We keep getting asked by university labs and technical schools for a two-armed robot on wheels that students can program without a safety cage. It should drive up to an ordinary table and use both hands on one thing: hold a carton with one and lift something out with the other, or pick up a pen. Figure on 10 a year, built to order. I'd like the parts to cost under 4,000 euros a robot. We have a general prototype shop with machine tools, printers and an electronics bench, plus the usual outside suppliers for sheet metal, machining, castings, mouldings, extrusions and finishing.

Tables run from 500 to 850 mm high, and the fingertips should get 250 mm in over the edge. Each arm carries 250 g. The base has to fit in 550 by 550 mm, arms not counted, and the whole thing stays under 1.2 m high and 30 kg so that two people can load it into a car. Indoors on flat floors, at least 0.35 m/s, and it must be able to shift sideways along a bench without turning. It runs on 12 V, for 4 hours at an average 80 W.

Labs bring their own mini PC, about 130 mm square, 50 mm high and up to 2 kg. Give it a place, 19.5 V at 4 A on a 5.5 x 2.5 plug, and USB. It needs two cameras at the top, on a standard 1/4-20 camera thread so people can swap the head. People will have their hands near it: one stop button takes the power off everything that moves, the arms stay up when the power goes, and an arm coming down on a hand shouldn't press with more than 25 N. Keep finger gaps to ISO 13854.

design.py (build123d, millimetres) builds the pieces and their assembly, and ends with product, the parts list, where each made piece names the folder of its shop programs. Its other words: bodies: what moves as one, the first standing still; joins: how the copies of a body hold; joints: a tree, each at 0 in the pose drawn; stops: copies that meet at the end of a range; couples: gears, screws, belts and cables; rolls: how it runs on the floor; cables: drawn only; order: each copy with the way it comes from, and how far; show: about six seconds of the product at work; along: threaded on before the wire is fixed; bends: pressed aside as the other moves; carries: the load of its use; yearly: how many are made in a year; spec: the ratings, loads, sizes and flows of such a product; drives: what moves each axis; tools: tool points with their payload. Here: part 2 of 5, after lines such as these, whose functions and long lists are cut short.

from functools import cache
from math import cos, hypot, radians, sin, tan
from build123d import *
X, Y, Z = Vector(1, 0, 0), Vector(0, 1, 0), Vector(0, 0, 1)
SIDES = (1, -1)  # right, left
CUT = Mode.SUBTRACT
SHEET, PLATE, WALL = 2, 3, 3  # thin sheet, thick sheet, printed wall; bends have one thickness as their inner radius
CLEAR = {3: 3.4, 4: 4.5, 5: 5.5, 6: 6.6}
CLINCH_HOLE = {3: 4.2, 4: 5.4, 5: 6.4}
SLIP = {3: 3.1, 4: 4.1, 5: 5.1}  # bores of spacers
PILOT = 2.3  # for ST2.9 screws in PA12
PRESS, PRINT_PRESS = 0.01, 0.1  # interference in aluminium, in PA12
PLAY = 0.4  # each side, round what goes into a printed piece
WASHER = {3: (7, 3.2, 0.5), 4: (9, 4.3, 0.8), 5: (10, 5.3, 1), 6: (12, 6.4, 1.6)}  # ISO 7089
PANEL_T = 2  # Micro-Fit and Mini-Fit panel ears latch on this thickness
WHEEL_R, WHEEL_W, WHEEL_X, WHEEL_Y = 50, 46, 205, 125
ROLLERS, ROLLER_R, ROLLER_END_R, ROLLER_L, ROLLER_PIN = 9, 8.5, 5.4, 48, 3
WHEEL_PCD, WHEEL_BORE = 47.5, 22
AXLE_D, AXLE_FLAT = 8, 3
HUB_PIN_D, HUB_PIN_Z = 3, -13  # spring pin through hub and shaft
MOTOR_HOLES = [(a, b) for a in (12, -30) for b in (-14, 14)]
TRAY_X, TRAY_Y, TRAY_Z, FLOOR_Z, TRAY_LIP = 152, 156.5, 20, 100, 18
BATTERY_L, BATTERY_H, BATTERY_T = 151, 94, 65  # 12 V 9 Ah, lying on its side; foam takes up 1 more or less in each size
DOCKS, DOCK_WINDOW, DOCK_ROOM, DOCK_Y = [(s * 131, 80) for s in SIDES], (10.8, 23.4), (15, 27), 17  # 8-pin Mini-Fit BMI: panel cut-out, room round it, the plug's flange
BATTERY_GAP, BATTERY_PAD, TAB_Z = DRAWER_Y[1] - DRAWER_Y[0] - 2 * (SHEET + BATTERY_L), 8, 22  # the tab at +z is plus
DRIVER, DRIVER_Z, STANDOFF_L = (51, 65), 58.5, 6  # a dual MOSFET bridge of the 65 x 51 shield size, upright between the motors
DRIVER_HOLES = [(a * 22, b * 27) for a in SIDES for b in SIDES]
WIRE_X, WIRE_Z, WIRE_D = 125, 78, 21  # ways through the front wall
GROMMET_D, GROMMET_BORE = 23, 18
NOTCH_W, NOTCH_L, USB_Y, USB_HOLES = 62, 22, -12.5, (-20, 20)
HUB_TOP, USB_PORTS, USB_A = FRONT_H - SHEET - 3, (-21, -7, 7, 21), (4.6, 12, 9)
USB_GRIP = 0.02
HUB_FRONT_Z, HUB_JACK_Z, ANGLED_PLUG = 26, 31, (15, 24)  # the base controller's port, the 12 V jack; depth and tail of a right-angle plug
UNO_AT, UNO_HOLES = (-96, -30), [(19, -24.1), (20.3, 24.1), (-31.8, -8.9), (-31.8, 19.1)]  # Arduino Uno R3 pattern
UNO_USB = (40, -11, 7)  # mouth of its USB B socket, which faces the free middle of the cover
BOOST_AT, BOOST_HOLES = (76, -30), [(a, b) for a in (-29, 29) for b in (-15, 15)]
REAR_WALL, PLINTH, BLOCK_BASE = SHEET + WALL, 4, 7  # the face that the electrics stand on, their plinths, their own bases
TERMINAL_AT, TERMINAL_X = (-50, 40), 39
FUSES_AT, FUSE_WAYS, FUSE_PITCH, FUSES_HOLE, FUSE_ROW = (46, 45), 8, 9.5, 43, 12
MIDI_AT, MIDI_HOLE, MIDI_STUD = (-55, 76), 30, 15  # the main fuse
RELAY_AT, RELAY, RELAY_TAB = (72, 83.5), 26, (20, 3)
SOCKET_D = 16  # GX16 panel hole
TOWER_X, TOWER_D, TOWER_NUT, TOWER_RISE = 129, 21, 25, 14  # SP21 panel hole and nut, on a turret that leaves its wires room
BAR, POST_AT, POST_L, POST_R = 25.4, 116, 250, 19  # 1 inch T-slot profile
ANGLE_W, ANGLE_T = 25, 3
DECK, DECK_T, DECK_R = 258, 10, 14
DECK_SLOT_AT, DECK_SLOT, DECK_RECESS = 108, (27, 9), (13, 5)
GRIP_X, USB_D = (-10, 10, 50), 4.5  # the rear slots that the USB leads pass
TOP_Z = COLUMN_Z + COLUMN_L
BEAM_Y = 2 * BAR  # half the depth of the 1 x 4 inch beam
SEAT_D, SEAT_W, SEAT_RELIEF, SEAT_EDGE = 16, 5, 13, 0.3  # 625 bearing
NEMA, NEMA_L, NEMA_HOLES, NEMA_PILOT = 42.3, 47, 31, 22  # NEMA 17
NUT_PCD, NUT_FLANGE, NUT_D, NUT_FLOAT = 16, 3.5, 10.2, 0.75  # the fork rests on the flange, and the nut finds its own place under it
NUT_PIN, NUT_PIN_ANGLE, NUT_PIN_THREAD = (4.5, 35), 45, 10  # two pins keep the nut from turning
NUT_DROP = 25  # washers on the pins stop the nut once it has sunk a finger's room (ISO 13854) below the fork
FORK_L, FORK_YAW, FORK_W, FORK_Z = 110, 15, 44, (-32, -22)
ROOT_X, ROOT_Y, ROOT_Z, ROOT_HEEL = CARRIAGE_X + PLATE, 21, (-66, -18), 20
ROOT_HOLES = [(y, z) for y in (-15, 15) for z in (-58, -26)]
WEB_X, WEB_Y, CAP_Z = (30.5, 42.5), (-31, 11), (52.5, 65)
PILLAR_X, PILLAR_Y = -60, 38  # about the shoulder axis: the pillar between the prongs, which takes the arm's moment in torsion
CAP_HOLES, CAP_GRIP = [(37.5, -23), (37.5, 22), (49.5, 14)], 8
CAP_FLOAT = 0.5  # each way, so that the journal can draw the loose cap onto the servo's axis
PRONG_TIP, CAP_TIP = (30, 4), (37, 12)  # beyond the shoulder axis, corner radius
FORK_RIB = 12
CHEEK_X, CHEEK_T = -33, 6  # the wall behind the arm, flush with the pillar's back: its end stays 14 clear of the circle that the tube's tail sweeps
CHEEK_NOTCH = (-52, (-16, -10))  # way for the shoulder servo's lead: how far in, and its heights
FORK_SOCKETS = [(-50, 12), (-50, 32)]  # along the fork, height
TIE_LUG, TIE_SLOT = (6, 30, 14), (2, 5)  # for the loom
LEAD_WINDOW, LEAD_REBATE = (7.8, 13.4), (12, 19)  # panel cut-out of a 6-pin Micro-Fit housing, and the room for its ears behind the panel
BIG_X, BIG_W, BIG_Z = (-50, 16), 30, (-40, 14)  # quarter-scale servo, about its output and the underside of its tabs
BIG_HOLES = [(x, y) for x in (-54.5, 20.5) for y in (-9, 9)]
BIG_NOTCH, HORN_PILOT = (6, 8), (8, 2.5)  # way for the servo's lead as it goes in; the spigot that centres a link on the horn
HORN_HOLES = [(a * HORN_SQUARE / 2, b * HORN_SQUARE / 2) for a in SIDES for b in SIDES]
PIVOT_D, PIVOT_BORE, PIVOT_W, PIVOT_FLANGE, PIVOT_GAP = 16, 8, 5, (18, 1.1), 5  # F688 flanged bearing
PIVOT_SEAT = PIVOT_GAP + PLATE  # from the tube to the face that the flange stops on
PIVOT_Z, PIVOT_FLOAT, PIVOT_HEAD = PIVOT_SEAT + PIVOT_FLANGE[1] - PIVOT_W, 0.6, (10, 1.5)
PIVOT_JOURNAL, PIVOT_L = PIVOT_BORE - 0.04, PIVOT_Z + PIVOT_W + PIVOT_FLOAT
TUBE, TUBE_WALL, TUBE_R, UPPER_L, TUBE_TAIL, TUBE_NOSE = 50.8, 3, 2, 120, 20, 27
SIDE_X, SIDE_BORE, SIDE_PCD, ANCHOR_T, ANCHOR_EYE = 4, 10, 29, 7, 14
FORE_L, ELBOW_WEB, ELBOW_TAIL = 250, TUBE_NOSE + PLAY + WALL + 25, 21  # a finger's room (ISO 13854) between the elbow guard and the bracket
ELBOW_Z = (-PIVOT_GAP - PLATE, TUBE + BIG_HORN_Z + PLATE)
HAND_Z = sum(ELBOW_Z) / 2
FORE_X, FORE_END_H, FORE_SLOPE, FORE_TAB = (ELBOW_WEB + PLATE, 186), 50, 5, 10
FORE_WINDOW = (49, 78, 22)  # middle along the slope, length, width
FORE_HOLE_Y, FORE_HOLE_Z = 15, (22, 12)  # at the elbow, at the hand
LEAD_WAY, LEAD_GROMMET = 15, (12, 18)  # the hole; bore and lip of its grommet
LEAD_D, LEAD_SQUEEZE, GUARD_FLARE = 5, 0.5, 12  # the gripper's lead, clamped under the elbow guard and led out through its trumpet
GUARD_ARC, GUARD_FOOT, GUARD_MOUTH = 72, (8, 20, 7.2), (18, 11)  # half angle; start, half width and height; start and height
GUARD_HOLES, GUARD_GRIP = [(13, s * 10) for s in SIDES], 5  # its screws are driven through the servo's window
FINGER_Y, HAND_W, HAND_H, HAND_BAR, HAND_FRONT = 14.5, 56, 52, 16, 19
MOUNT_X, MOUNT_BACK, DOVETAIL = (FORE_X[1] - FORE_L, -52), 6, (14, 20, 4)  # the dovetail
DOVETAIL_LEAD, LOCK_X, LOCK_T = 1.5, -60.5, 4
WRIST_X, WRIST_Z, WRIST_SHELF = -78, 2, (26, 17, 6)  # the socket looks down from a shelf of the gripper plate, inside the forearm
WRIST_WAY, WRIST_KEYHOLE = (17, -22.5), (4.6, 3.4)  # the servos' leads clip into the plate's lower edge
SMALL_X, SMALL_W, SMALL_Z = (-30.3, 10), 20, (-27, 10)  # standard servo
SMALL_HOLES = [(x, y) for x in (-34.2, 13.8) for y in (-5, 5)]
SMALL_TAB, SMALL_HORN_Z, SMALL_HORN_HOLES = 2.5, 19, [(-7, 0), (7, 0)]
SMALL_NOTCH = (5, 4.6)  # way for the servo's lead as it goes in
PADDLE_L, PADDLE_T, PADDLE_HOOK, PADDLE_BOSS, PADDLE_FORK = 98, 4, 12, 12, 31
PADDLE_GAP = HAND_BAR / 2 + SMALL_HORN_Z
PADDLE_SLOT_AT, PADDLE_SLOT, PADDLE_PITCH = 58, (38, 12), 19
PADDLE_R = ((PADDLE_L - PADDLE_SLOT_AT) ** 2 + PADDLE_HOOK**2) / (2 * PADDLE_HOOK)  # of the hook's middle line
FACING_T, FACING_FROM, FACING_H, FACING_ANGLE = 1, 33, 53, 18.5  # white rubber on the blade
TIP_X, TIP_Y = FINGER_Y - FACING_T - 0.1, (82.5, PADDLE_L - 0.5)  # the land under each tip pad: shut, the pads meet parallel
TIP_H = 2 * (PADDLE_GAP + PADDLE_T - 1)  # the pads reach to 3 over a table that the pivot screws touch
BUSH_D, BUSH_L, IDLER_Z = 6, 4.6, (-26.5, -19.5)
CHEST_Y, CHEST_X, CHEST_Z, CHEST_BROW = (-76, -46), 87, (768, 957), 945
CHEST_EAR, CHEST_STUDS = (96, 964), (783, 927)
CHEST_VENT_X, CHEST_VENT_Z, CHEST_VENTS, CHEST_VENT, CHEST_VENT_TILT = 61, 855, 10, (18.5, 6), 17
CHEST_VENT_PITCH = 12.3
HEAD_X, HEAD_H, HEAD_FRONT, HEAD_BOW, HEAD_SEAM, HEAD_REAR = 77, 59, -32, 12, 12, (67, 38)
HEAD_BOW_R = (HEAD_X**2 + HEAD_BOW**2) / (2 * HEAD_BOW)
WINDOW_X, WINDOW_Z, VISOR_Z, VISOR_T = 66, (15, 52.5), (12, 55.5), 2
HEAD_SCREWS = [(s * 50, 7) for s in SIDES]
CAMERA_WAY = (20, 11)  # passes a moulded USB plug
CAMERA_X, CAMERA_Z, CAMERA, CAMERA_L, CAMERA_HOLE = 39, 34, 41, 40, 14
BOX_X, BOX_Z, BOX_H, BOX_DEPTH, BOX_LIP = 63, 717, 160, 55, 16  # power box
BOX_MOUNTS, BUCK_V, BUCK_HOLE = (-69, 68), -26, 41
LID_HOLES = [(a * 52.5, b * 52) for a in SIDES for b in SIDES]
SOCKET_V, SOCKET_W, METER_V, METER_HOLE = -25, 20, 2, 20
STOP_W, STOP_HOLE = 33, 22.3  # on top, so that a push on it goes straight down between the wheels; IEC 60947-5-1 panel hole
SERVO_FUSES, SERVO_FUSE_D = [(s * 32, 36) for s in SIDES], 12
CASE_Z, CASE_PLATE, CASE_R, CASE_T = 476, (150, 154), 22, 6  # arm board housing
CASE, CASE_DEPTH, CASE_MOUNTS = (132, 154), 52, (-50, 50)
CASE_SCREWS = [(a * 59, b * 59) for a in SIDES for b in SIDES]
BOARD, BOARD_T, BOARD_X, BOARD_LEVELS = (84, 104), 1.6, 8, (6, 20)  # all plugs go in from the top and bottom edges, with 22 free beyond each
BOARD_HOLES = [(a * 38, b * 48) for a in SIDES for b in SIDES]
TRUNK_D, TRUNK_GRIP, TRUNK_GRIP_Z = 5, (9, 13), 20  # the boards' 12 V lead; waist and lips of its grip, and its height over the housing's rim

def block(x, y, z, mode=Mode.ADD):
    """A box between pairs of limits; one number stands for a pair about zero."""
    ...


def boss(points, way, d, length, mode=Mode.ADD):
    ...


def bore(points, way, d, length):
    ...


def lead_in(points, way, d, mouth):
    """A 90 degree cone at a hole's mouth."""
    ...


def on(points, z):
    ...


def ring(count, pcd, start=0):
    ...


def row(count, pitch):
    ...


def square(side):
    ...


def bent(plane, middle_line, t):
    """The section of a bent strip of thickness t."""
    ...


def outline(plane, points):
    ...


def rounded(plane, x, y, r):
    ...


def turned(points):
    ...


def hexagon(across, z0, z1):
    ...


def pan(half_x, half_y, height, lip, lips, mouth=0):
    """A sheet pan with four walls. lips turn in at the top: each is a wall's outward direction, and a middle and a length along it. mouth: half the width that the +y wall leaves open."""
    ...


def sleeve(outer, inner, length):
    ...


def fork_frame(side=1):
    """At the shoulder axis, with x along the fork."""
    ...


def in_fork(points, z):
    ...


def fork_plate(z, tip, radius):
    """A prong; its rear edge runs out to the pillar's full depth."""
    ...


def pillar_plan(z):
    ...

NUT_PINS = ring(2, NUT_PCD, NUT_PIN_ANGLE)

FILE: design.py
def shoulder_fork(side):
    """It rests on the lead nut by its own weight. Coming down on a table or a finger it stays there, with 18 N, until the washers on the nut's pins land in their counterbores."""
    (lug_t, lug_l, lug_h), lug_z = TIE_LUG, sum(z for _, z in FORK_SOCKETS) / 2
    with BuildPart() as part:
        extrude(fork_plate(FORK_Z[0], *PRONG_TIP), FORK_Z[1] - FORK_Z[0])
        fillet([e for e in part.edges().group_by(Axis.Z)[-1] if e.center().X > WEB_X[0] + 1], 1.5)
        block((ROOT_X, WEB_X[1]), ROOT_Y, ROOT_Z)
        extrude(pillar_plan(ROOT_Z[0]), CAP_Z[0] - ROOT_Z[0])
        with BuildSketch(Plane.XY.offset(FORK_Z[0])) as rib:  # behind the servo
            add(fork_plate(0, *PRONG_TIP))
            with Locations(fork_frame() * Pos(PILLAR_X, BIG_W / 2)):
                Rectangle(BIG_X[1] - PILLAR_X, FORK_W, align=Align.MIN, mode=Mode.INTERSECT)
        extrude(rib.sketch, -FORK_RIB)
        extrude(outline(Plane.XZ, [(ROOT_HEEL, ROOT_Z[0]), (60, ROOT_Z[0]), (60, FORK_Z[0])]), FORK_W, both=True, mode=CUT)
        block((WEB_X[0] + 3, WEB_X[1] - 3), (-15, -5), (CAP_Z[0], CAP_Z[0] + 3))
        with Locations(fork_frame()):
            cheek = (PILLAR_Y - CHEEK_T, PILLAR_Y)
            block((PILLAR_X - 1, CHEEK_X), cheek, (FORK_Z[0], CAP_Z[0]))
            block((CHEEK_NOTCH[0], CHEEK_X), cheek, CHEEK_NOTCH[1], CUT)
            block((PILLAR_X - lug_t, PILLAR_X), (PILLAR_Y - 1, PILLAR_Y + lug_l), (lug_z - lug_h / 2, lug_z + lug_h / 2))
            with Locations((PILLAR_X - lug_t / 2, PILLAR_Y + lug_l - TIE_SLOT[1], lug_z)):
                Box(*TIE_SLOT, lug_h, mode=CUT)
            with Locations(*[(x, sum(cheek) / 2, z) for x, z in FORK_SOCKETS]):
                Box(LEAD_WINDOW[0], CHEEK_T, LEAD_WINDOW[1], mode=CUT)
            (socket_x, low), (_, high) = FORK_SOCKETS
            block((PILLAR_X + WALL, socket_x + LEAD_REBATE[0] / 2), (cheek[0], PILLAR_Y - PANEL_T), (low - LEAD_REBATE[1] / 2, high + LEAD_REBATE[1] / 2), CUT)
            block((BIG_X[0] - PLAY, BIG_X[1] + PLAY), BIG_W / 2 + PLAY, (ROOT_Z[0], FORK_Z[1]), CUT)
            block((BIG_X[0] - BIG_NOTCH[0], BIG_X[0]), BIG_NOTCH[1] / 2, (ROOT_Z[0], FORK_Z[1]), CUT)
        bore(in_fork(BIG_HOLES, FORK_Z[1]), -Z, 4, 7)
        root_h, ledge = ROOT_Z[1] - ROOT_Z[0], NUT_PIN[1] - NUT_DROP
        bore([(0, 0, ROOT_Z[0])], Z, NUT_D + 2 * NUT_FLOAT, root_h)
        bore(on(NUT_PINS, ROOT_Z[0]), Z, NUT_PIN[0] + 2 * NUT_FLOAT, root_h)
        bore(on(NUT_PINS, ROOT_Z[1]), -Z, WASHER[3][0] + 2 * NUT_FLOAT, root_h - ledge)
        lead_in([(0, 0, ROOT_Z[0])], Z, NUT_D + 2 * NUT_FLOAT, NUT_D + 2 * NUT_FLOAT + 2)
        bore([(ROOT_X, y, z) for y, z in ROOT_HOLES], X, 5, 10)
        bore(on(CAP_HOLES, CAP_Z[0]), -Z, 5, 11)
        if side < 0:
            mirror(about=Plane.YZ, mode=Mode.REPLACE)
    return part.part


def fork_cap(side):
    """It lies loose until the journal is screwed down and the arm swings freely; only then are its screws drawn tight."""
    seat, d = TUBE + PIVOT_SEAT, PIVOT_D - PRINT_PRESS
    with BuildPart() as part:
        extrude(fork_plate(CAP_Z[0], *CAP_TIP), CAP_Z[1] - CAP_Z[0])
        fillet([e for e in part.edges() if e.center().X > WEB_X[0] + 1 and e.bounding_box().size.Z < 0.01], 3)
        extrude(pillar_plan(CAP_Z[0]), CAP_Z[1] - CAP_Z[0])
        haunch = [(WEB_X[0], CAP_Z[0]), (WEB_X[1], CAP_Z[0]), (WEB_X[1] + 12, CAP_Z[1] - 4), (WEB_X[1] + 12, CAP_Z[1] - 1), (WEB_X[1] - 6, CAP_Z[1] + 6), (WEB_X[0], CAP_Z[1] + 6)]
        extrude(outline(Plane.XZ.offset(-WEB_Y[1] + 2), haunch), WEB_Y[1] - WEB_Y[0] - 3, dir=-Y)
        free = CAP_FLOAT + PLAY
        block((WEB_X[0] + 3 - free, WEB_X[1] - 3 + free), (-15 - free, free - 5), (CAP_Z[0], CAP_Z[0] + 3 + PLAY), CUT)
        bore(on(CAP_HOLES, CAP_Z[0]), Z, 4 + 2 * CAP_FLOAT, 20)
        bore(on(CAP_HOLES, CAP_Z[0] + CAP_GRIP), Z, WASHER[4][0] + 2 * CAP_FLOAT, 20)
        bore(in_fork([(0, 0)], CAP_Z[0]), Z, d, 20)
        bore(in_fork([(0, 0)], seat), Z, PIVOT_FLANGE[0] + 2 * PLAY, 20)
        lead_in(in_fork([(0, 0)], seat), -Z, d, PIVOT_D + 2 * SEAT_EDGE)
        bore(in_fork([(17, -6)], CAP_Z[0]), Z, 6, 20)
        if side < 0:
            mirror(about=Plane.YZ, mode=Mode.REPLACE)
    return part.part


@cache
def make_right_fork():
    return shoulder_fork(1)


@cache
def make_left_fork():
    return shoulder_fork(-1)


@cache
def make_right_fork_cap():
    return fork_cap(1)


@cache
def make_left_fork_cap():
    return fork_cap(-1)


@cache
def make_pivot_spacer():
    """The journal opposite a servo's horn. The bearing floats along it, so that no error in a fork's height loads the servo."""
    r, head, top, c = PIVOT_JOURNAL / 2, PIVOT_HEAD[0] / 2, PIVOT_L + PIVOT_HEAD[1], SEAT_EDGE
    with BuildPart() as part:
        turned([(0, 0), (r - c, 0), (r, c), (r, PIVOT_L), (head, PIVOT_L), (head, top - c), (head - c, top), (0, top)])
        bore([(0, 0, 0)], Z, SLIP[4], top)
    return part.part


ELBOW_WINDOW = (UPPER_L + BIG_X[0] - 1.5, UPPER_L + BIG_X[1] + 0.5), BIG_W / 2 + 0.5, 2  # x, half width, corner radius
ELBOW_TAB_HOLES = [(UPPER_L + x, y) for x, y in BIG_HOLES]
SIDE_HOLES = [([(0, 0)], SIDE_BORE), (ring(4, SIDE_PCD), CLEAR[3]), (ring(4, SIDE_PCD, 45), 2.5)]
KEY_WAY, HORN_RELIEF = 7, HORN_PILOT[0]
ELBOW_NOTCH = (ELBOW_WINDOW[0][0] - 1, 0)  # way for the servo's lead as it goes in


@cache
def make_upper_arm():
    """About the shoulder axis, from its underside."""
    window_x, window_y, window_r = ELBOW_WINDOW
    with BuildPart() as part:
        with BuildSketch(Plane.YZ.offset(-TUBE_TAIL)):
            with Locations((0, TUBE / 2)):
                RectangleRounded(TUBE, TUBE, TUBE_R)
                Rectangle(TUBE - 2 * TUBE_WALL, TUBE - 2 * TUBE_WALL, mode=CUT)
        extrude(amount=TUBE_TAIL + UPPER_L + TUBE_NOSE)
        with BuildSketch():
            SlotCenterPoint((0, 0), (UPPER_L, 0), 2 * TUBE_NOSE)
        extrude(amount=TUBE, mode=Mode.INTERSECT)
        extrude(rounded(Plane.XY.offset(TUBE), window_x, (-window_y, window_y), window_r), -TUBE_WALL, mode=CUT)
        bore(on(ELBOW_TAB_HOLES, TUBE), -Z, 3, TUBE_WALL)
        bore(on(HORN_HOLES + [ELBOW_NOTCH], TUBE), -Z, KEY_WAY, TUBE_WALL)
        bore([(0, 0, TUBE)], -Z, CLINCH_HOLE[4], TUBE_WALL)
        bore(on(HORN_HOLES, 0), Z, CLEAR[3], TUBE_WALL)
        bore([(0, 0, 0)], Z, HORN_RELIEF, TUBE_WALL)
        bore([(UPPER_L, 0, 0)], Z, CLINCH_HOLE[4], TUBE_WALL)
        bore([(UPPER_L + x, y, 0) for x, y in GUARD_HOLES], Z, 3, TUBE_WALL)
        for points, d in SIDE_HOLES:
            bore([(SIDE_X + a, -TUBE / 2, TUBE / 2 + b) for a, b in points], Y, d, TUBE)
    return part.part


@cache
def make_cable_anchor():
    """Lies inside the tube's wall; the arm's two leads pass through its eye, plugs first."""
    with BuildPart() as part:
        boss([(0, 0, 0)], Z, SIDE_PCD + 8, ANCHOR_T)
        block(3, ANCHOR_EYE / 2 + 2.5, (0, ANCHOR_T + ANCHOR_EYE + 3))
        bore([(0, 0, 0)], Z, SIDE_BORE, ANCHOR_T - 2)
        bore([(-3, 0, ANCHOR_T + ANCHOR_EYE / 2 + 0.5)], X, ANCHOR_EYE, 6)
        bore(on(ring(4, SIDE_PCD), 0), Z, PILOT, ANCHOR_T)
    return part.part


@cache
def make_elbow_guard():
    """About the elbow axis. Its shell covers the cut edges of the tube's nose; its foot clamps the gripper's lead to the tube's floor."""
    (heel, half, foot_h), (throat, mouth_h), shell = GUARD_FOOT, GUARD_MOUTH, TUBE_NOSE + PLAY + WALL / 2
    groove = LEAD_D / 2 + 0.1
    with BuildPart() as part:
        block((heel, shell), half, (TUBE_WALL, TUBE_WALL + foot_h))
        block((throat - 1, shell), half, (TUBE_WALL, TUBE_WALL + mouth_h + WALL))
        boss([(0, 0, 0)], Z, 2 * shell, TUBE, Mode.INTERSECT)
        with BuildSketch():
            with BuildLine(mode=Mode.PRIVATE):
                middle = CenterArc((0, 0), shell, -GUARD_ARC, 2 * GUARD_ARC)
            SlotArc(middle, WALL)
        extrude(amount=TUBE)
        block((heel, throat), groove, (TUBE_WALL, TUBE_WALL + LEAD_D - LEAD_SQUEEZE), CUT)
        with BuildSketch(Plane.XY.offset(TUBE_WALL)), Locations((throat, 0)):
            Rectangle(2 * GUARD_FLARE, 2 * (groove + GUARD_FLARE), align=(Align.MIN, Align.CENTER))
            with Locations(*[(0, s * (groove + GUARD_FLARE)) for s in SIDES]):
                Circle(GUARD_FLARE, mode=CUT)
        extrude(amount=mouth_h, mode=CUT)
        bore(on(GUARD_HOLES, TUBE_WALL), Z, CLEAR[3], foot_h)
        bore(on(GUARD_HOLES, TUBE_WALL + GUARD_GRIP), Z, 6.2, foot_h)
    return part.part


def fore_holes(end, x):
    return [(x, a * FORE_HOLE_Y, HAND_Z + b * FORE_HOLE_Z[end]) for a in SIDES for b in SIDES]


@cache
def make_elbow_bracket():
    """About the elbow axis."""
    m, (low, high) = PLATE / 2, ELBOW_Z
    with BuildPart() as part:
        line = [(-ELBOW_TAIL, low + m), (ELBOW_WEB + m, low + m), (ELBOW_WEB + m, high - m), (-ELBOW_TAIL, high - m)]
        extrude(bent(Plane.XZ, line, PLATE), TUBE / 2, both=True)
        chamfer(part.edges().filter_by(Axis.Z).group_by(Axis.X)[0], 11)
        bore(on(HORN_HOLES, high), -Z, CLEAR[3], PLATE)
        bore([(0, 0, high)], -Z, HORN_RELIEF, PLATE)
        bore([(0, 0, low)], Z, PIVOT_D - PRESS, PLATE)
        lead_in([(0, 0, low)], Z, PIVOT_D - PRESS, PIVOT_D + 2 * SEAT_EDGE)
        bore(fore_holes(0, ELBOW_WEB), X, CLEAR[3], PLATE)
        bore([(ELBOW_WEB, 0, HAND_Z)], X, LEAD_WAY, PLATE)
    return part.part


def fore_top(x):
    return HAND_Z + FORE_END_H / 2 + (FORE_X[1] - x) * tan(radians(FORE_SLOPE))


@cache
def make_forearm():
    """A tapering channel, open below, about the elbow axis; tabs turn in at both ends."""
    t, m, half = SHEET, SHEET / 2, TUBE / 2
    x0, x1 = FORE_X[0] + 2 * t, FORE_X[1] - 2 * t
    drop, length = 2 * t / cos(radians(FORE_SLOPE)), (x1 - x0) / cos(radians(FORE_SLOPE))
    slope = Pos(x0, 0, fore_top(x0) - drop) * Rot(0, FORE_SLOPE, 0)
    crown = split(bent(Plane.YZ, [(m - half, -t), (m - half, 2 * t - m), (half - m, 2 * t - m), (half - m, -t)], t), Plane.XY)
    with BuildPart() as part:
        extrude(crown.moved(slope), length, dir=Plane(slope).x_dir)
        with Locations(slope):
            block((-3.5, length + 3), half - 3 * t, (t, 2 * t))
        wall = [(x0, fore_top(x0) - drop), (x1, fore_top(x1) - drop), (x1, 2 * HAND_Z - fore_top(x1)), (x0, 2 * HAND_Z - fore_top(x0))]
        for s in SIDES:
            extrude(outline(Plane.XZ.offset(-s * half), wall), t, dir=-s * Y)
            for end, (face, root) in enumerate(((FORE_X[0] + m, x0 + 1), (FORE_X[1] - m, x1 - 1))):
                rise = FORE_HOLE_Z[end] + 7
                extrude(bent(Plane.XY.offset(HAND_Z), [(root, s * (half - m)), (face, s * (half - m)), (face, s * FORE_TAB)], t), rise, both=True)
        middle, window_l, window_w = FORE_WINDOW
        extrude(rounded(Plane(slope), (middle - window_l / 2, middle + window_l / 2), (-window_w / 2, window_w / 2), 5), 3 * t, mode=CUT)
        bore(fore_holes(0, FORE_X[0]), X, CLINCH_HOLE[3], t)
        bore(fore_holes(1, FORE_X[1]), -X, CLINCH_HOLE[3], t)
    return part.part


def dovetail(z, flank=0, floor=0):
    """The tongue's section, with its flanks and its floor each moved out square to themselves."""
    neck, root, depth = DOVETAIL
    face, slope = MOUNT_X[1], (root - neck) / 2 / depth
    half = [(face - d, neck / 2 + d * slope + flank * hypot(1, slope)) for d in (-1, depth + floor)]
    return outline(Plane.XY.offset(z), half + [(x, -y) for x, y in reversed(half)])


MOUNT_HOLES = [(a * FORE_HOLE_Y, b * FORE_HOLE_Z[1]) for a in SIDES for b in SIDES]


@cache
def make_gripper_plate():
    """The quick-change plate: the holder slides down its dovetail."""
    with BuildPart() as part:
        extrude(rounded(Plane.YZ.offset(MOUNT_X[0]), (-HAND_W / 2, HAND_W / 2), (-HAND_H / 2, HAND_H / 2), 3), MOUNT_X[1] - MOUNT_X[0])
        length, width, depth = WRIST_SHELF
        block((MOUNT_X[0] - length, MOUNT_X[0]), width / 2, (WRIST_Z - depth, WRIST_Z))
        for (across, along), top in ((LEAD_WINDOW, WRIST_Z), (LEAD_REBATE, WRIST_Z - PANEL_T)):
            block((WRIST_X - along / 2, WRIST_X + along / 2), across / 2, (WRIST_Z - depth, top), CUT)
        with BuildSketch(Plane.YZ.offset(MOUNT_X[0])), Locations(*[(s * WRIST_WAY[0], WRIST_WAY[1]) for s in SIDES]):
            Circle(WRIST_KEYHOLE[0] / 2)
            Rectangle(WRIST_KEYHOLE[1], HAND_H / 2, align=(Align.CENTER, Align.MAX))
        extrude(amount=MOUNT_X[1] - MOUNT_X[0], mode=CUT)
        extrude(dovetail(0, PLAY, PLAY), HAND_H / 2, both=True, mode=CUT)
        loft([dovetail(HAND_H / 2 - 2 * DOVETAIL_LEAD, PLAY, PLAY), dovetail(HAND_H / 2, PLAY + DOVETAIL_LEAD, PLAY)], ruled=True, mode=CUT)
        bore([(MOUNT_X[0], y, z) for y, z in MOUNT_HOLES], X, CLEAR[3], 12)
        bore([(MOUNT_X[0] + 6, y, z) for y, z in MOUNT_HOLES], X, 6.2, 12)
        bore([(LOCK_X, 0, HAND_H / 2)], -Z, 4, 8)
    return part.part


FINGERS = (Pos(0, FINGER_Y, 0), Rot(180, 0, 0) * Pos(0, FINGER_Y, 0))  # output up, output down


@cache
def make_gripper_holder():
    back, foot = MOUNT_X[1] + MOUNT_BACK, 1 + 2 * DOVETAIL_LEAD - HAND_H / 2
    with BuildPart() as part:
        extrude(rounded(Plane.YZ.offset(MOUNT_X[1]), (-HAND_W / 2, HAND_W / 2), (-HAND_H / 2, HAND_H / 2), 3), MOUNT_BACK)
        chamfer(part.edges().filter_by(Axis.Y).group_by(Axis.Z)[0].sort_by(Axis.X)[0], 1)
        extrude(dovetail(foot), HAND_H / 2 - foot, dir=Z)
        loft([dovetail(-HAND_H / 2 + 1, -DOVETAIL_LEAD, -DOVETAIL_LEAD), dovetail(foot)], ruled=True)
        block((MOUNT_X[0], back), 10, (HAND_H / 2, HAND_H / 2 + LOCK_T))
        extrude(rounded(Plane.XY, (back - 3, HAND_FRONT), (-HAND_W / 2, HAND_W / 2), 1.5), HAND_BAR / 2, both=True)
        block((back, SMALL_X[1]), 3, -IDLER_Z[0])
        for finger in FINGERS:
            extrude(rounded(Plane(finger).offset(IDLER_Z[0]), (back - 5, SMALL_X[1]), (-FINGER_Y, SMALL_W / 2), 5), IDLER_Z[1] - IDLER_Z[0])
            with Locations(finger):
                block((SMALL_X[0] - PLAY, SMALL_X[1] + PLAY), SMALL_W / 2 + PLAY, HAND_BAR / 2, CUT)
                block((SMALL_X[1], SMALL_X[1] + SMALL_NOTCH[0]), SMALL_NOTCH[1] / 2, HAND_BAR / 2, CUT)
                bore(on(SMALL_HOLES, HAND_BAR / 2), -Z, PILOT, 9)
                bore([(0, 0, IDLER_Z[0])], Z, 4, IDLER_Z[1] - IDLER_Z[0])
        bore([(LOCK_X, 0, HAND_H / 2)], Z, CLEAR[3], LOCK_T)
        with BuildSketch(Plane.YZ.offset(MOUNT_X[1])), Locations(*[(s * WRIST_WAY[0], -HAND_H / 2) for s in SIDES]):  # ways for the servos' leads
            SlotOverall(HAND_H / 2, WRIST_KEYHOLE[0] + PLAY, rotation=90)
        extrude(amount=2.5 * MOUNT_BACK, mode=CUT)
    return part.part


def paddle_slots():
    with BuildSketch(Plane.YZ) as slots_:
        with Locations((PADDLE_SLOT_AT, 0)), GridLocations(0, PADDLE_PITCH, 1, 3):
            RectangleRounded(*PADDLE_SLOT, 4)
    extrude(slots_.sketch, 20, both=True, mode=CUT)


@cache
def make_paddle():
    """About its pivot, open: the blade lies along y, its tip bends toward x, and the horn is above."""
    half, m = PADDLE_GAP + PADDLE_T, PADDLE_T / 2
    with BuildPart() as part:
        with BuildSketch():
            with BuildLine():
                Line((0, 0), (0, PADDLE_SLOT_AT))
                TangentArc((0, PADDLE_SLOT_AT), (PADDLE_HOOK, PADDLE_L), tangent=(0, 1))
            trace(line_width=PADDLE_T)
            Polygon((PADDLE_T + 1, TIP_Y[0] - 1.5), (TIP_X, TIP_Y[0]), (TIP_X, TIP_Y[1]), (PADDLE_HOOK, TIP_Y[1]), align=None)
        extrude(amount=half, both=True)
        extrude(rounded(Plane.YZ.offset(TIP_X), (-20, TIP_Y[1]), (-half, half), 3), -40, mode=Mode.INTERSECT)
        with BuildSketch(Plane.XY.offset(PADDLE_GAP), Plane.XY.offset(-half)):
            Circle(PADDLE_BOSS)
            Polygon((PADDLE_BOSS - 1, 4), (m, PADDLE_FORK + 6), (-m, PADDLE_FORK + 6), (1 - PADDLE_BOSS, 4), align=None)
        extrude(amount=PADDLE_T)
        extrude(rounded(Plane.YZ, (-30, PADDLE_FORK), (-PADDLE_GAP, PADDLE_GAP), 8), 20, both=True, mode=CUT)
        paddle_slots()
        bore(on(SMALL_HORN_HOLES, half), -Z, CLEAR[3], PADDLE_T)
        bore([(0, 0, half)], -Z, 6, PADDLE_T)
        bore([(0, 0, -half)], Z, BUSH_D + PLAY, PADDLE_T)
    return part.part


@cache
def make_paddle_facing():
    x = (PADDLE_T + FACING_T) / 2
    with BuildPart() as part:
        with BuildSketch():
            with BuildLine():
                Line((x, FACING_FROM), (x, PADDLE_SLOT_AT))
                JernArc((x, PADDLE_SLOT_AT), (0, 1), PADDLE_R - x, -FACING_ANGLE)
            trace(line_width=FACING_T)
        extrude(amount=FACING_H / 2, both=True)
        paddle_slots()
    return part.part


@cache
def make_tip_pad():
    """Self-adhesive rubber, for pens and other thin things."""
    with BuildPart() as part:
        with BuildSketch():
            RectangleRounded(TIP_Y[1] - TIP_Y[0], TIP_H, 2)
        extrude(amount=FACING_T)
    return part.part


@cache
def make_paddle_bush():
    return sleeve(BUSH_D, SLIP[3], BUSH_L)


# ---------------------------------------------------------------- chest, head and housings

def chest_body(inset):
    """The chest's plan, front view and side view, each that far inside the skin."""
    (front, rear), (low, high), (ear_x, ear_z) = CHEST_Y, CHEST_Z, CHEST_EAR
    open_end = rear + 5
    with BuildPart() as body:
        with BuildSketch(Plane.XY.offset(low - 5)) as plan:
            flank = [(73 - 0.4 * inset, front + inset), (108 - 1.4 * inset, open_end)]
            Polygon(*flank, *[(-x, y) for x, y in reversed(flank)], align=None)
            fillet(plan.vertices().group_by(Axis.Y)[0], 18 - inset)
        extrude(amount=ear_z - low + 10)
        with BuildSketch(Plane.XZ) as face:
            with BuildLine():
                x, bottom = CHEST_X - inset, low - (5 if inset else 0)
                Line((0, bottom), (x - 8, bottom))
                RadiusArc((x - 8, bottom), (x, bottom + 8), -8)
                Line((x, bottom + 8), (x, 912))
                TangentArc((x, 912), (ear_x - 1 - inset, 945), tangent=(0, 1))
                ThreePointArc((ear_x - 1 - inset, 945), (ear_x - 2.5 - inset, ear_z - 7 - inset / 2), (ear_x - 11 - inset / 2, ear_z - inset))
                Line((ear_x - 11 - inset / 2, ear_z - inset), (78 + inset / 2, ear_z - inset))
                RadiusArc((78 + inset / 2, ear_z - inset), (63, high - inset), 22)
                Line((63, high - inset), (0, high - inset))
                mirror(about=Plane.YZ)
            make_face()
        extrude(amount=100, mode=Mode.INTERSECT)
        with BuildSketch(Plane.YZ) as side:
            back = open_end if inset else rear
            Polygon((front - 1, low - 5), (back, low - 5), (back, ear_z + 1 - inset + (back - rear) * 0.65), (front - 1, CHEST_BROW - 1.2 * inset), align=None)
        extrude(amount=110, both=True, mode=Mode.INTERSECT)
    return body.part


@cache
def make_chest_cover():
    front = CHEST_Y[0]
    skin, room = chest_body(0), chest_body(WALL)
    with BuildPart() as part:
        add(skin)
        add(room, mode=CUT)
        boss([(0, front + 1, z) for z in CHEST_STUDS], Y, 18, -BEAM_Y - front - 1)
        block(1.5, (front + 1, -BEAM_Y - 6), CHEST_STUDS)
        bore([(0, front, z) for z in CHEST_STUDS], Y, CLEAR[5], 40)
        block(ANGLE_W / 2 + 1, (front + WALL + 1, 0), (TOP_Z - BAR - 2, TOP_Z + 5), CUT)
        with BuildSketch(Plane.XZ.offset(-front)):
            for s in SIDES:
                with Locations(*[(s * CHEST_VENT_X, CHEST_VENT_Z + z) for z in row(CHEST_VENTS, CHEST_VENT_PITCH)]):
                    SlotOverall(*CHEST_VENT, rotation=s * CHEST_VENT_TILT)
        extrude(amount=-12, mode=CUT)
    return part.part


def head_plan(inset, z):
    x, (rear_x, rear_y) = HEAD_X - inset, HEAD_REAR
    with BuildSketch(Plane.XY.offset(z)) as plan:
        flank = [(x, HEAD_FRONT - 5), (x, HEAD_SEAM + 4), (rear_x - inset * 0.7, rear_y - inset)]
        Polygon(*flank, *[(-a, b) for a, b in reversed(flank)], align=None)
        with Locations((0, HEAD_FRONT + HEAD_BOW_R)):
            Circle(HEAD_BOW_R - inset, mode=Mode.INTERSECT)
        fillet(plan.vertices(), 6 - inset)
    return plan.sketch


def head_half(y):
    with BuildPart() as half:
        extrude(head_plan(0, 0), HEAD_H)
        fillet(half.edges().group_by(Axis.Z)[0] + half.edges().group_by(Axis.Z)[-1], 3)
        extrude(head_plan(WALL, WALL), HEAD_H - 2 * WALL, mode=CUT)
        block(100, y, 100, Mode.INTERSECT)
    return half.part


@cache
def make_head_shell():
    """About the 1/4-20 camera thread in its floor."""
    shell = head_half((-100, HEAD_SEAM))
    with BuildPart() as part:
        add(shell)
        extrude(rounded(Plane.XZ.offset(10), (-WINDOW_X, WINDOW_X), WINDOW_Z, 1.5), 30, mode=CUT)
        boss([(0, 0, 1)], Z, 16, 9)
        bore([(0, 0, 0)], Z, 8 - PRINT_PRESS, 10)
        for x, z in HEAD_SCREWS:
            block((x - 4, x + 4), (-2, HEAD_SEAM), (1, z + 4))
            bore([(x, HEAD_SEAM, z)], -Y, PILOT, 11)
    return part.part


CAMERA_HOLES = [(s * CAMERA_X + k * CAMERA_HOLE, CAMERA_Z + k * CAMERA_HOLE) for s in SIDES for k in SIDES]


@cache
def make_head_back():
    shell, rear = head_half((HEAD_SEAM, 100)), HEAD_REAR[1]
    with BuildPart() as part:
        add(shell)
        block(15, (HEAD_SEAM + 0.3, HEAD_SEAM + 8), (HEAD_H - WALL - 2, HEAD_H - 1))
        block(15, (HEAD_SEAM - 4, HEAD_SEAM + 1), (HEAD_H - WALL - 2 - PLAY, HEAD_H - WALL - PLAY))
        for x, z in HEAD_SCREWS:
            block((x - 5, x + 5), (HEAD_SEAM, rear - 1), (1, z + 5))
            bore([(x, HEAD_SEAM, z)], Y, CLEAR[3], rear)
            bore([(x, HEAD_SEAM + 4, z)], Y, 6.2, rear)
        bore([(x, rear, z) for x, z in CAMERA_HOLES], -Y, CLEAR[3], WALL)
        with BuildSketch(Plane.XZ.offset(-rear)), Locations(*[(s * CAMERA_X, CAMERA_Z) for s in SIDES]):
            RectangleRounded(*CAMERA_WAY, 3)
        extrude(amount=WALL, mode=CUT)
    return part.part


VISOR_R = HEAD_BOW_R - WALL - 0.1 - VISOR_T  # inside
VISOR_ANGLE = 32


@cache
def make_visor():
    centre = (0, HEAD_FRONT + HEAD_BOW_R)
    with BuildPart() as part:
        with BuildSketch(Plane.XY.offset(VISOR_Z[0])):
            with BuildLine():
                CenterArc(centre, VISOR_R + VISOR_T / 2, -90 - VISOR_ANGLE / 2, VISOR_ANGLE)
            trace(line_width=VISOR_T)
        extrude(amount=VISOR_Z[1] - VISOR_Z[0])
    return part.part


@cache
def make_power_box():
    """Its bottom lies on the column's back; y is up."""
    with BuildPart() as part:
        pan(BOX_X, BOX_H / 2, BOX_DEPTH, BOX_LIP, [(s * X, 0, BOX_H - 36) for s in SIDES])
        bore([(0, v, 0) for v in BOX_MOUNTS], Z, CLEAR[5], SHEET)
        bore([(s * BUCK_HOLE, BUCK_V, 0) for s in SIDES], Z, CLEAR[3], SHEET)
        bore([(-BOX_X, SOCKET_V, SOCKET_W)], X, SOCKET_D + 0.3, 2 * BOX_X)
        bore([(0, -BOX_H / 2, SOCKET_W)], Y, WIRE_D, SHEET)
        bore([(0, BOX_H / 2, STOP_W)], -Y, STOP_HOLE, SHEET)
        bore(on(LID_HOLES, BOX_DEPTH), -Z, CLINCH_HOLE[3], SHEET)
    return part.part

@cache
def make_power_box_lid():
    with BuildPart() as part:
        with BuildSketch():
            RectangleRounded(2 * BOX_X, BOX_H, 3)
            with Locations((0, METER_V)):
                RectangleRounded(30.6, 20.6, 1, mode=CUT)
            with Locations((0, -46)), GridLocations(12, 0, 6, 1):
                SlotOverall(36, 5, rotation=90, mode=CUT)
        extrude(amount=SHEET)
        bore(on(LID_HOLES + [(s * METER_HOLE, METER_V) for s in SIDES], 0), Z, CLEAR[3], SHEET)
        bore(on(SERVO_FUSES, 0), Z, SERVO_FUSE_D + 0.3, SHEET)
    return part.part


BOARD_POSTS = [(x - BOARD_X, y) for x, y in BOARD_HOLES]


@cache
def make_board_plate():
    with BuildPart() as part:
        with BuildSketch():
            RectangleRounded(*CASE_PLATE, CASE_R)
        extrude(amount=CASE_T)
        bore([(0, v, 0) for v in CASE_MOUNTS], Z, CLEAR[5], CASE_T)
        bore(on(CASE_SCREWS, 0), Z, CLEAR[3], CASE_T)
        bore(on(BOARD_POSTS, 0), Z, 3, CASE_T)
    return part.part


@cache
def make_board_housing():
    with BuildPart() as part:
        with BuildSketch():
            RectangleRounded(*CASE, 16)
        extrude(amount=CASE_DEPTH)
        fillet(part.edges().group_by(Axis.Z)[-1], 8)
        with BuildPart(mode=CUT) as room:
            with BuildSketch():
                RectangleRounded(CASE[0] - 2 * WALL, CASE[1] - 2 * WALL, 16 - WALL)
            extrude(amount=CASE_DEPTH - WALL)
            fillet(room.edges().group_by(Axis.Z)[-1], 8 - WALL)
        boss(on(CASE_SCREWS, 0), Z, 10, 14)
        bore(on(CASE_SCREWS, 0), Z, PILOT, 11)
        with BuildSketch(Plane.XZ):  # ways for looms and leads, open to the rim
            with Locations((-20, 0), (20, 0)):
                SlotOverall(92, 19, rotation=90)
            SlotCenterPoint((0, 0), (0, TRUNK_GRIP_Z), TRUNK_GRIP[0] - 0.3)
        extrude(amount=CASE[1] / 2, mode=CUT)
        with BuildSketch(Plane.XZ):
            SlotOverall(86, 18, rotation=90)
        extrude(amount=-CASE[1] / 2, mode=CUT)
        with BuildSketch(Plane.XY.offset(CASE_DEPTH)):
            with GridLocations(56, 12, 2, 9):
                SlotOverall(30, 4)
        extrude(amount=-WALL, mode=CUT)
    return part.part


@cache
def make_arm_board():
    with BuildPart() as part:
        with BuildSketch():
            RectangleRounded(*BOARD, 3)
        extrude(amount=BOARD_T)
        bore(on(BOARD_HOLES, 0), Z, 3.2, BOARD_T)
    return part.part


# ---------------------------------------------------------------- bought units

def roller_frame(hand, k):
    return Rot(0, 0, 360 / ROLLERS * k) * Pos(WHEEL_R - ROLLER_R, 0, 0) * Rot(-45 * hand, 0, 0)


def mecanum_frame(hand):
    """Two star plates on a core, with a bent tab at each end of each roller's pin."""
    half, t, end = WHEEL_W / 2, 1.5, ROLLER_L / 2 + 0.3
    with BuildPart() as part:
        boss([(0, 0, -half)], Z, 57, WHEEL_W)
        for flip in (Rot(0, 0, 0), Rot(180, 0, 0)):
            with BuildSketch(Plane(flip).offset(half - t)):
                Circle(36)
                with PolarLocations(0, ROLLERS):
                    Polygon(*[(34, -8 * hand), (45.5, 11.4 * hand), (45.5, 13.4 * hand), (31, 13.4 * hand)][::hand], align=None)
            extrude(amount=t)
            with Locations(*[flip * roller_frame(hand, k) for k in range(ROLLERS)]):
                boss([(0, 0, end)], Z, 9, t)
                block((-4.5, 3.9), (0, -7 * hand), (end, end + t))
                boss([(0, 0, end)], Z, 5.5, t + 2.2)
        with Locations(*[roller_frame(hand, k) for k in range(ROLLERS)]):
            Cylinder(ROLLER_PIN / 2, 2 * end + 1)
        bore([(0, 0, -half)], Z, WHEEL_BORE, WHEEL_W)
        bore(on(ring(6, WHEEL_PCD), -half), Z, CLEAR[5], WHEEL_W)
    return part.part


@cache
def make_front_wheel():
    return mecanum_frame(1)


@cache
def make_rear_wheel():
    return mecanum_frame(-1)


@cache
def make_roller():
    half, r = ROLLER_L / 2, ROLLER_PIN / 2 + 0.05
    with BuildPart() as part:
        with BuildSketch(Plane.XZ):
            with BuildLine():
                Polyline((ROLLER_END_R, half), (r, half), (r, -half), (ROLLER_END_R, -half))
                ThreePointArc((ROLLER_END_R, -half), (ROLLER_R, 0), (ROLLER_END_R, half))
            make_face()
        revolve(axis=Axis.Z)
    return part.part


@cache
def make_gear_motor():
    """4058 worm gear motor, about its output on the mounting face."""
    with BuildPart() as part:
        extrude(rounded(Plane.XY, (-38, 20), (-20, 20), 4), -36)
        boss([(0, 0, 0)], Z, 14, 2)
        boss([(-38, 0, -18)], -X, 31, 55)
        boss([(-93, 0, -18)], -X, 10, 3)
        for s in SIDES:
            block((-97, -93), (s * 11 - 0.3, s * 11 + 0.3), (-20, -16))
        bore([(0, 0, 2)], -Z, AXLE_D + 0.06, 28)
        bore([(0, 0, -8)], -Z, 12.1, 6.1)
        bore(on(MOTOR_HOLES, 0), -Z, 4, 8)
    return part.part


@cache
def make_motor_shaft():
    with BuildPart() as part:
        boss([(0, 0, -25.9)], Z, AXLE_D - 0.02, 52)
        boss([(0, 0, -14.05)], Z, 12, 6)
        block((AXLE_FLAT, 5), 5, (7, 27), CUT)
        bore([(0, -AXLE_D / 2, WHEEL_X - WHEEL_W / 2 + HUB_PIN_Z - TRAY_X + SHEET)], Y, HUB_PIN_D, AXLE_D)
    return part.part


@cache
def make_battery():
    with BuildPart() as part:
        block(BATTERY_L / 2, (0, BATTERY_H), BATTERY_T / 2)
        fillet(part.edges(), 2.5)
        for s in SIDES:  # 6.3 mm tabs
            block((60, 64), (BATTERY_H, BATTERY_H + 5), (s * TAB_Z - 3.15, s * TAB_Z + 3.15))
            block((52, 64), (BATTERY_H + 4.2, BATTERY_H + 5), (s * TAB_Z - 3.15, s * TAB_Z + 3.15))
    return part.part


@cache
def make_battery_fuse():
    """About its battery; its spring contact is pushed onto the plus tab."""
    with BuildPart() as part:
        extrude(rounded(Plane.XY.offset(TAB_Z - 6), (32, 59.5), (BATTERY_H + 0.5, BATTERY_H + 10), 1.5), 12)
        block((51, 60), (BATTERY_H + 4.23, BATTERY_H + 4.97), (TAB_Z - 3.15, TAB_Z + 3.15), CUT)
    return part.part


def module(size, holes, parts):
    """A bought circuit board with the blocks of its taller parts."""
    with BuildPart() as part:
        block(size[0] / 2, size[1] / 2, (0, BOARD_T))
        for x, y, height in parts:
            block(x, y, (BOARD_T, BOARD_T + height))
        bore(on(holes, 0), Z, 3.2, BOARD_T)
    return part.part


@cache
def make_wheel_driver():
    terminals, capacitors, bridges, header = (15, (22, 31), 11), [((x - 4, x + 4), (9, 17), 10) for x in (-12, 12)], (20, (-12, 5), 1.2), (12, (-31, -28), 8)
    return module(DRIVER, DRIVER_HOLES, [terminals, *capacitors, bridges, header])


@cache
def make_base_controller():
    (x, y, z), headers = UNO_USB, [((-29, 13), (-25.5, -23), 8.5), ((-29, 8), (23, 25.5), 8.5)]
    board = module((68.6, 53.3), UNO_HOLES, [((x - 16, x), (y - 6, y + 6), 11), ((23, 36), (10, 19), 11), ((-27, 6), (6, 14), 5), *headers])
    with BuildPart() as part:
        add(board)
        block((x - 8, x), (y - 4, y + 4), (z - 3.6, z + 3.6), CUT)  # USB B
    return part.part


@cache
def make_controller_plug():
    """USB B, about the socket's mouth."""
    with BuildPart() as part:
        block(4, 3.6 + USB_GRIP, (-8, 0))
        extrude(rounded(Plane.XY, (-6, 6), (-5.5, 5.5), 2), 26)
        boss([(0, 0, 26)], Z, 7, 12)
    return part.part


@cache
def make_usb_plug():
    """USB A, about the socket's mouth."""
    thick, wide, deep = USB_A
    with BuildPart() as part:
        block(thick / 2 + USB_GRIP, wide / 2, (-deep, 0))
        extrude(rounded(Plane.XY, (-4, 4), (-8, 8), 2), 22)
        turned([(0, 22), (3.8, 22), (3, 33), (0, 33)])
    return part.part


@cache
def make_angled_plug():
    """Right-angle USB A, about the socket's mouth; its lead leaves toward -y."""
    (thick, wide, deep), (depth, tail) = USB_A, ANGLED_PLUG
    with BuildPart() as part:
        block(thick / 2 + USB_GRIP, wide / 2, (-deep, 0))
        extrude(rounded(Plane.XY, (-4, 4), (-12, 8), 2), depth)
        boss([(0, 0, depth - 5)], -Y, 6.5, tail)
    return part.part


@cache
def make_computer_plug():
    with BuildPart() as part:
        boss([(0, 0, 0)], -Z, 5.5, 10)
        extrude(rounded(Plane.XY, (-5, 5), (-5, 5), 3), 22)
        turned([(0, 22), (4.2, 22), (3.2, 33), (0, 33)])
    return part.part


@cache
def make_step_up_converter():
    return module((65, 37), BOOST_HOLES, [(20, (11, 18), 20), (20, (-18, -11), 20), (9, 8, 14), ((-32, -24), 10, 10), ((24, 32), 10, 10)])


@cache
def make_usb_hub():
    thick, wide, deep = USB_A
    with BuildPart() as part:
        extrude(rounded(Plane.XY, (-30, 30), (-8.5, 8.5), 2), HUB_TOP)
        for x in USB_PORTS:
            block((x - thick / 2, x + thick / 2), wide / 2, (HUB_TOP - deep, HUB_TOP), CUT)
        block(wide / 2, (-8.5, deep - 8.5), (HUB_FRONT_Z - thick / 2, HUB_FRONT_Z + thick / 2), CUT)  # the base controller's port
        block((-30, -22), 4, (22.4, 29.6), CUT)  # USB B, to the host
        bore([(30, 0, HUB_JACK_Z)], -X, 6, 6)  # 12 V jack
        bore([(x, 0, 0) for x in USB_HOLES], Z, 3, 6)
    return part.part


@cache
def make_relay():
    """It lies on its side, with 45 free beyond its blades for receptacles and wires."""
    half, (hole, tab) = RELAY / 2, RELAY_TAB
    with BuildPart() as part:
        extrude(rounded(Plane.XY, (-half, half), (-half, half), 2), RELAY)
        extrude(rounded(Plane.XY.offset(RELAY), (-hole - 5, 0), (-6, 6), 3), -tab)
        for z in (6, 20):  # 9.5 mm blades of the contact
            block((half, 27), 4.75, (z - 0.6, z + 0.6))
        for y in (-8.5, 8.5):  # 6.3 mm blades of the coil
            block((half, 24), (y - 0.4, y + 0.4), (half - 3.15, half + 3.15))
        bore([(-hole, 0, RELAY)], -Z, CLEAR[3], tab)
    return part.part


@cache
def make_fuse_holder():
    """MIDI: the fuse lies flat between two M5 studs, 30 apart."""
    studs = [(s * MIDI_STUD, 0, BLOCK_BASE) for s in SIDES]
    with BuildPart() as part:
        extrude(rounded(Plane.XY, (-MIDI_HOLE - 5, MIDI_HOLE + 5), (-11, 11), 3), BLOCK_BASE)
        block(8, 6, (BLOCK_BASE, BLOCK_BASE + 8))
        boss(studs, Z, 9, 8)
        boss(studs, Z, 5, 11)
        bore([(s * MIDI_HOLE, 0, 0) for s in SIDES], Z, CLEAR[3], BLOCK_BASE)
    return part.part


FUSE_STUDS = [(a * FUSES_HOLE, b * FUSE_ROW) for b in (-1, 1) for a in (-1, 1)]  # switched, unswitched, and two of 0 V


@cache
def make_fuse_block():
    """About its base. Each way has a fuse, with a plus screw above it and a 0 V screw below, all on one face."""
    ways = row(FUSE_WAYS, FUSE_PITCH)
    with BuildPart() as part:
        extrude(rounded(Plane.XY, (-FUSES_HOLE - 5, FUSES_HOLE + 5), (-FUSE_ROW - 6, FUSE_ROW + 6), 3), BLOCK_BASE)
        block(FUSE_WAYS * FUSE_PITCH / 2, FUSE_ROW + 6, (0, 12))
        for x in ways:
            block((x - 1.9, x + 1.9), 5.5, (12, 20))
        boss([(x, s * FUSE_ROW, 12) for x in ways for s in SIDES], Z, 6, 3)
        boss(on(FUSE_STUDS, BLOCK_BASE), Z, 8, 8)
        bore([(s * FUSES_HOLE, 0, 0) for s in SIDES], Z, CLEAR[3], BLOCK_BASE)
    return part.part


@cache
def make_servo_fuse():
    """5 x 20 panel holder, about the panel's face."""
    with BuildPart() as part:
        turned([(0, -32), (5, -32), (5, -11), (SERVO_FUSE_D / 2, -11), (SERVO_FUSE_D / 2, 0), (7.5, 0), (7.5, 3), (6.5, 3), (6.5, 11), (0, 11)])
    return part.part


@cache
def make_terminal_block():
    with BuildPart() as part:
        block(TERMINAL_X + 5, 11, (0, BLOCK_BASE))
        for x in row(7, 11):
            block((x - 0.75, x + 0.75), 11, (BLOCK_BASE, 15))
        boss([(x, s * 5.5, BLOCK_BASE) for x in row(6, 11) for s in SIDES], Z, 7, 3)
        bore([(s * TERMINAL_X, 0, 0) for s in SIDES], Z, CLEAR[3], BLOCK_BASE)
    return part.part


@cache
def grommet(panel, hole=WIRE_D, inside=GROMMET_BORE, outside=GROMMET_D):
    r, groove, lip = inside / 2, hole / 2, outside / 2
    with BuildPart() as part:
        turned([(r, -1.5), (lip - 0.7, -1.5), (lip, 0), (groove, 0), (groove, panel), (lip, panel), (lip - 0.7, panel + 1.5), (r, panel + 1.5)])
    return part.part


@cache
def make_cord_grip():
    """Split rubber; its two lips hold it in a slot of the deck, which squeezes it onto the lead."""
    r, waist, lip = USB_D / 2, DECK_SLOT[1] / 2 + 0.3, 6
    with BuildPart() as part:
        turned([(r, 1.5), (lip - 0.7, 1.5), (lip, 0), (waist, 0), (waist, -DECK_T), (lip, -DECK_T), (waist - 0.7, -DECK_T - 2), (r, -DECK_T - 2)])
    return part.part


@cache
def make_socket():
    """GX16, about the panel's face."""
    with BuildPart() as part:
        boss([(0, 0, -9)], Z, SOCKET_D, 16)
        boss([(0, 0, 0)], Z, 19, 2)
        bore([(0, 0, 7)], -Z, 12.5, 6)
    return part.part


@cache
def panel_nut(d, across):
    with BuildPart() as part:
        hexagon(across, 0, 3)
        bore([(0, 0, 0)], Z, d, 3)
    return part.part


@cache
def make_tower_socket():
    """SP21, about the panel's face."""
    with BuildPart() as part:
        boss([(0, 0, -10)], Z, TOWER_D, 22)
        boss([(0, 0, 0)], Z, 26, 3)
        bore([(0, 0, 12)], -Z, 16, 10)
    return part.part


@cache
def make_tower_plug():
    with BuildPart() as part:
        turned([(TOWER_D / 2, 4), (13.5, 4), (13.5, 20), (11, 20), (11, 42), (9, 44), (9, 54), (0, 54), (0, 12), (TOWER_D / 2, 12)])
    return part.part


def panel_housing(window, back, front):
    """A connector's housing, about the panel face that its flange lies on; two ears snap behind the panel."""
    x, y = window[0] / 2 - 0.2, window[1] / 2 - 0.2
    block(x, y - 1.5, (-back, front))
    block(x + 1, y + 1.5, (-1.5, 0))
    ear = [(y - 0.7, 0), (y, 0), (y, PANEL_T + 0.1), (y + 0.7, PANEL_T + 0.1), (y, PANEL_T + 2.5), (y - 0.7, PANEL_T + 2.5)]
    for s in SIDES:
        extrude(outline(Plane.YZ, [(s * a, b) for a, b in ear]), 2, both=True)


@cache
def make_lead_socket():
    """6-pin Micro-Fit."""
    with BuildPart() as part:
        panel_housing(LEAD_WINDOW, 9, 8)
        block(LEAD_WINDOW[0] / 2 - 1, 4.2, (1, 8), CUT)
    return part.part


DOCK_BACK, DOCK_MOUTH, DOCK_NOSE = 9, 12, (4.2, 9, 9)


@cache
def make_dock_socket():
    x, y, depth = DOCK_NOSE
    with BuildPart() as part:
        panel_housing(DOCK_WINDOW, DOCK_BACK, DOCK_MOUTH)
        block(x + 0.1, y + 0.1, (DOCK_MOUTH - depth - 0.5, DOCK_MOUTH), CUT)
    return part.part


@cache
def make_dock_plug():
    x, y, depth = DOCK_NOSE
    shoulder = DOCK_Y + SHEET - DOCK_MOUTH - 0.5
    with BuildPart() as part:
        panel_housing(DOCK_WINDOW, DOCK_BACK, shoulder)
        block(x, y, (shoulder, shoulder + depth))
        chamfer(part.edges().group_by(Axis.Z)[-1], 1.3)
    return part.part


@cache
def make_lead_plug():
    x = LEAD_WINDOW[0] / 2 - 0.2
    with BuildPart() as part:
        block(x - 0.85, 4.15, (1, 8))
        block(x, 4.8, (8, 16))
    return part.part


@cache
def make_plug():
    with BuildPart() as part:
        turned([(8, 2.5), (9.5, 2.5), (9.5, 11), (7.5, 11), (7.5, 14), (8.3, 14), (8.3, 25), (6, 27), (6, 33), (0, 33), (0, 7), (8, 7)])
        block(3, 8, (27.5, 32.5))
    return part.part


@cache
def make_step_down_converter():
    with BuildPart() as part:
        block(37, 37, (0, 20))
        block(BUCK_HOLE + 5, 7, (0, 5))
        for x in row(9, 9):
            block((x - 1, x + 1), 37, (20, 30))
        bore([(s * BUCK_HOLE, 0, 0) for s in SIDES], Z, 3, 5)
    return part.part


@cache
def make_meter():
    with BuildPart() as part:
        extrude(rounded(Plane.XY, (-24, 24), (-14, 14), 2), 6)
        block(15, 10, (-9, 0))
        boss([(18, -9, 6)], Z, 4, 1.5)
        bore([(s * METER_HOLE, 0, 0) for s in SIDES], Z, 3, 5)
    return part.part


STOP_TRAVEL = 4


@cache
def make_stop_collar():
    with BuildPart() as part:
        turned([(0, -14), (11, -14), (11, 0), (15, 0), (15, 8), (6.05, 8), (6.05, 2), (8.05, 2), (8.05, -2 - STOP_TRAVEL), (0, -2 - STOP_TRAVEL)])
    return part.part


@cache
def make_stop_knob():
    with BuildPart() as part:
        turned([(0, -2), (8, -2), (8, 2), (6, 2), (6, 14), (20, 14), (20, 19), (15, 23), (0, 25)])
    return part.part


@cache
def make_stop_contacts():
    with BuildPart() as part:
        extrude(rounded(Plane.XY, (-15, 15), (-15, 15), 2), 32)
        bore([(0, 0, 0)], Z, 22, 13)
    return part.part


@cache
def make_stepper():
    """About the middle of its flange; the shaft points to -z."""
    with BuildPart() as part:
        block(NEMA / 2, NEMA / 2, (0, NEMA_L))
        chamfer(part.edges().filter_by(Axis.Z), 4)
        boss([(0, 0, 0)], -Z, NEMA_PILOT, 2)
        block(8, (NEMA / 2, NEMA / 2 + 6), (NEMA_L - 11, NEMA_L - 2))
        bore([(0, 0, -2)], Z, 5.06, NEMA_L)
        bore([(0, 0, 7.95)], Z, 22.1, 30.1)
        bore(on(square(NEMA_HOLES), 0), Z, 3, 5)
    return part.part


@cache
def make_stepper_rotor():
    with BuildPart() as part:
        boss([(0, 0, -22)], Z, 5, NEMA_L + 19)
        boss([(0, 0, 8)], Z, 22, 30)
    return part.part
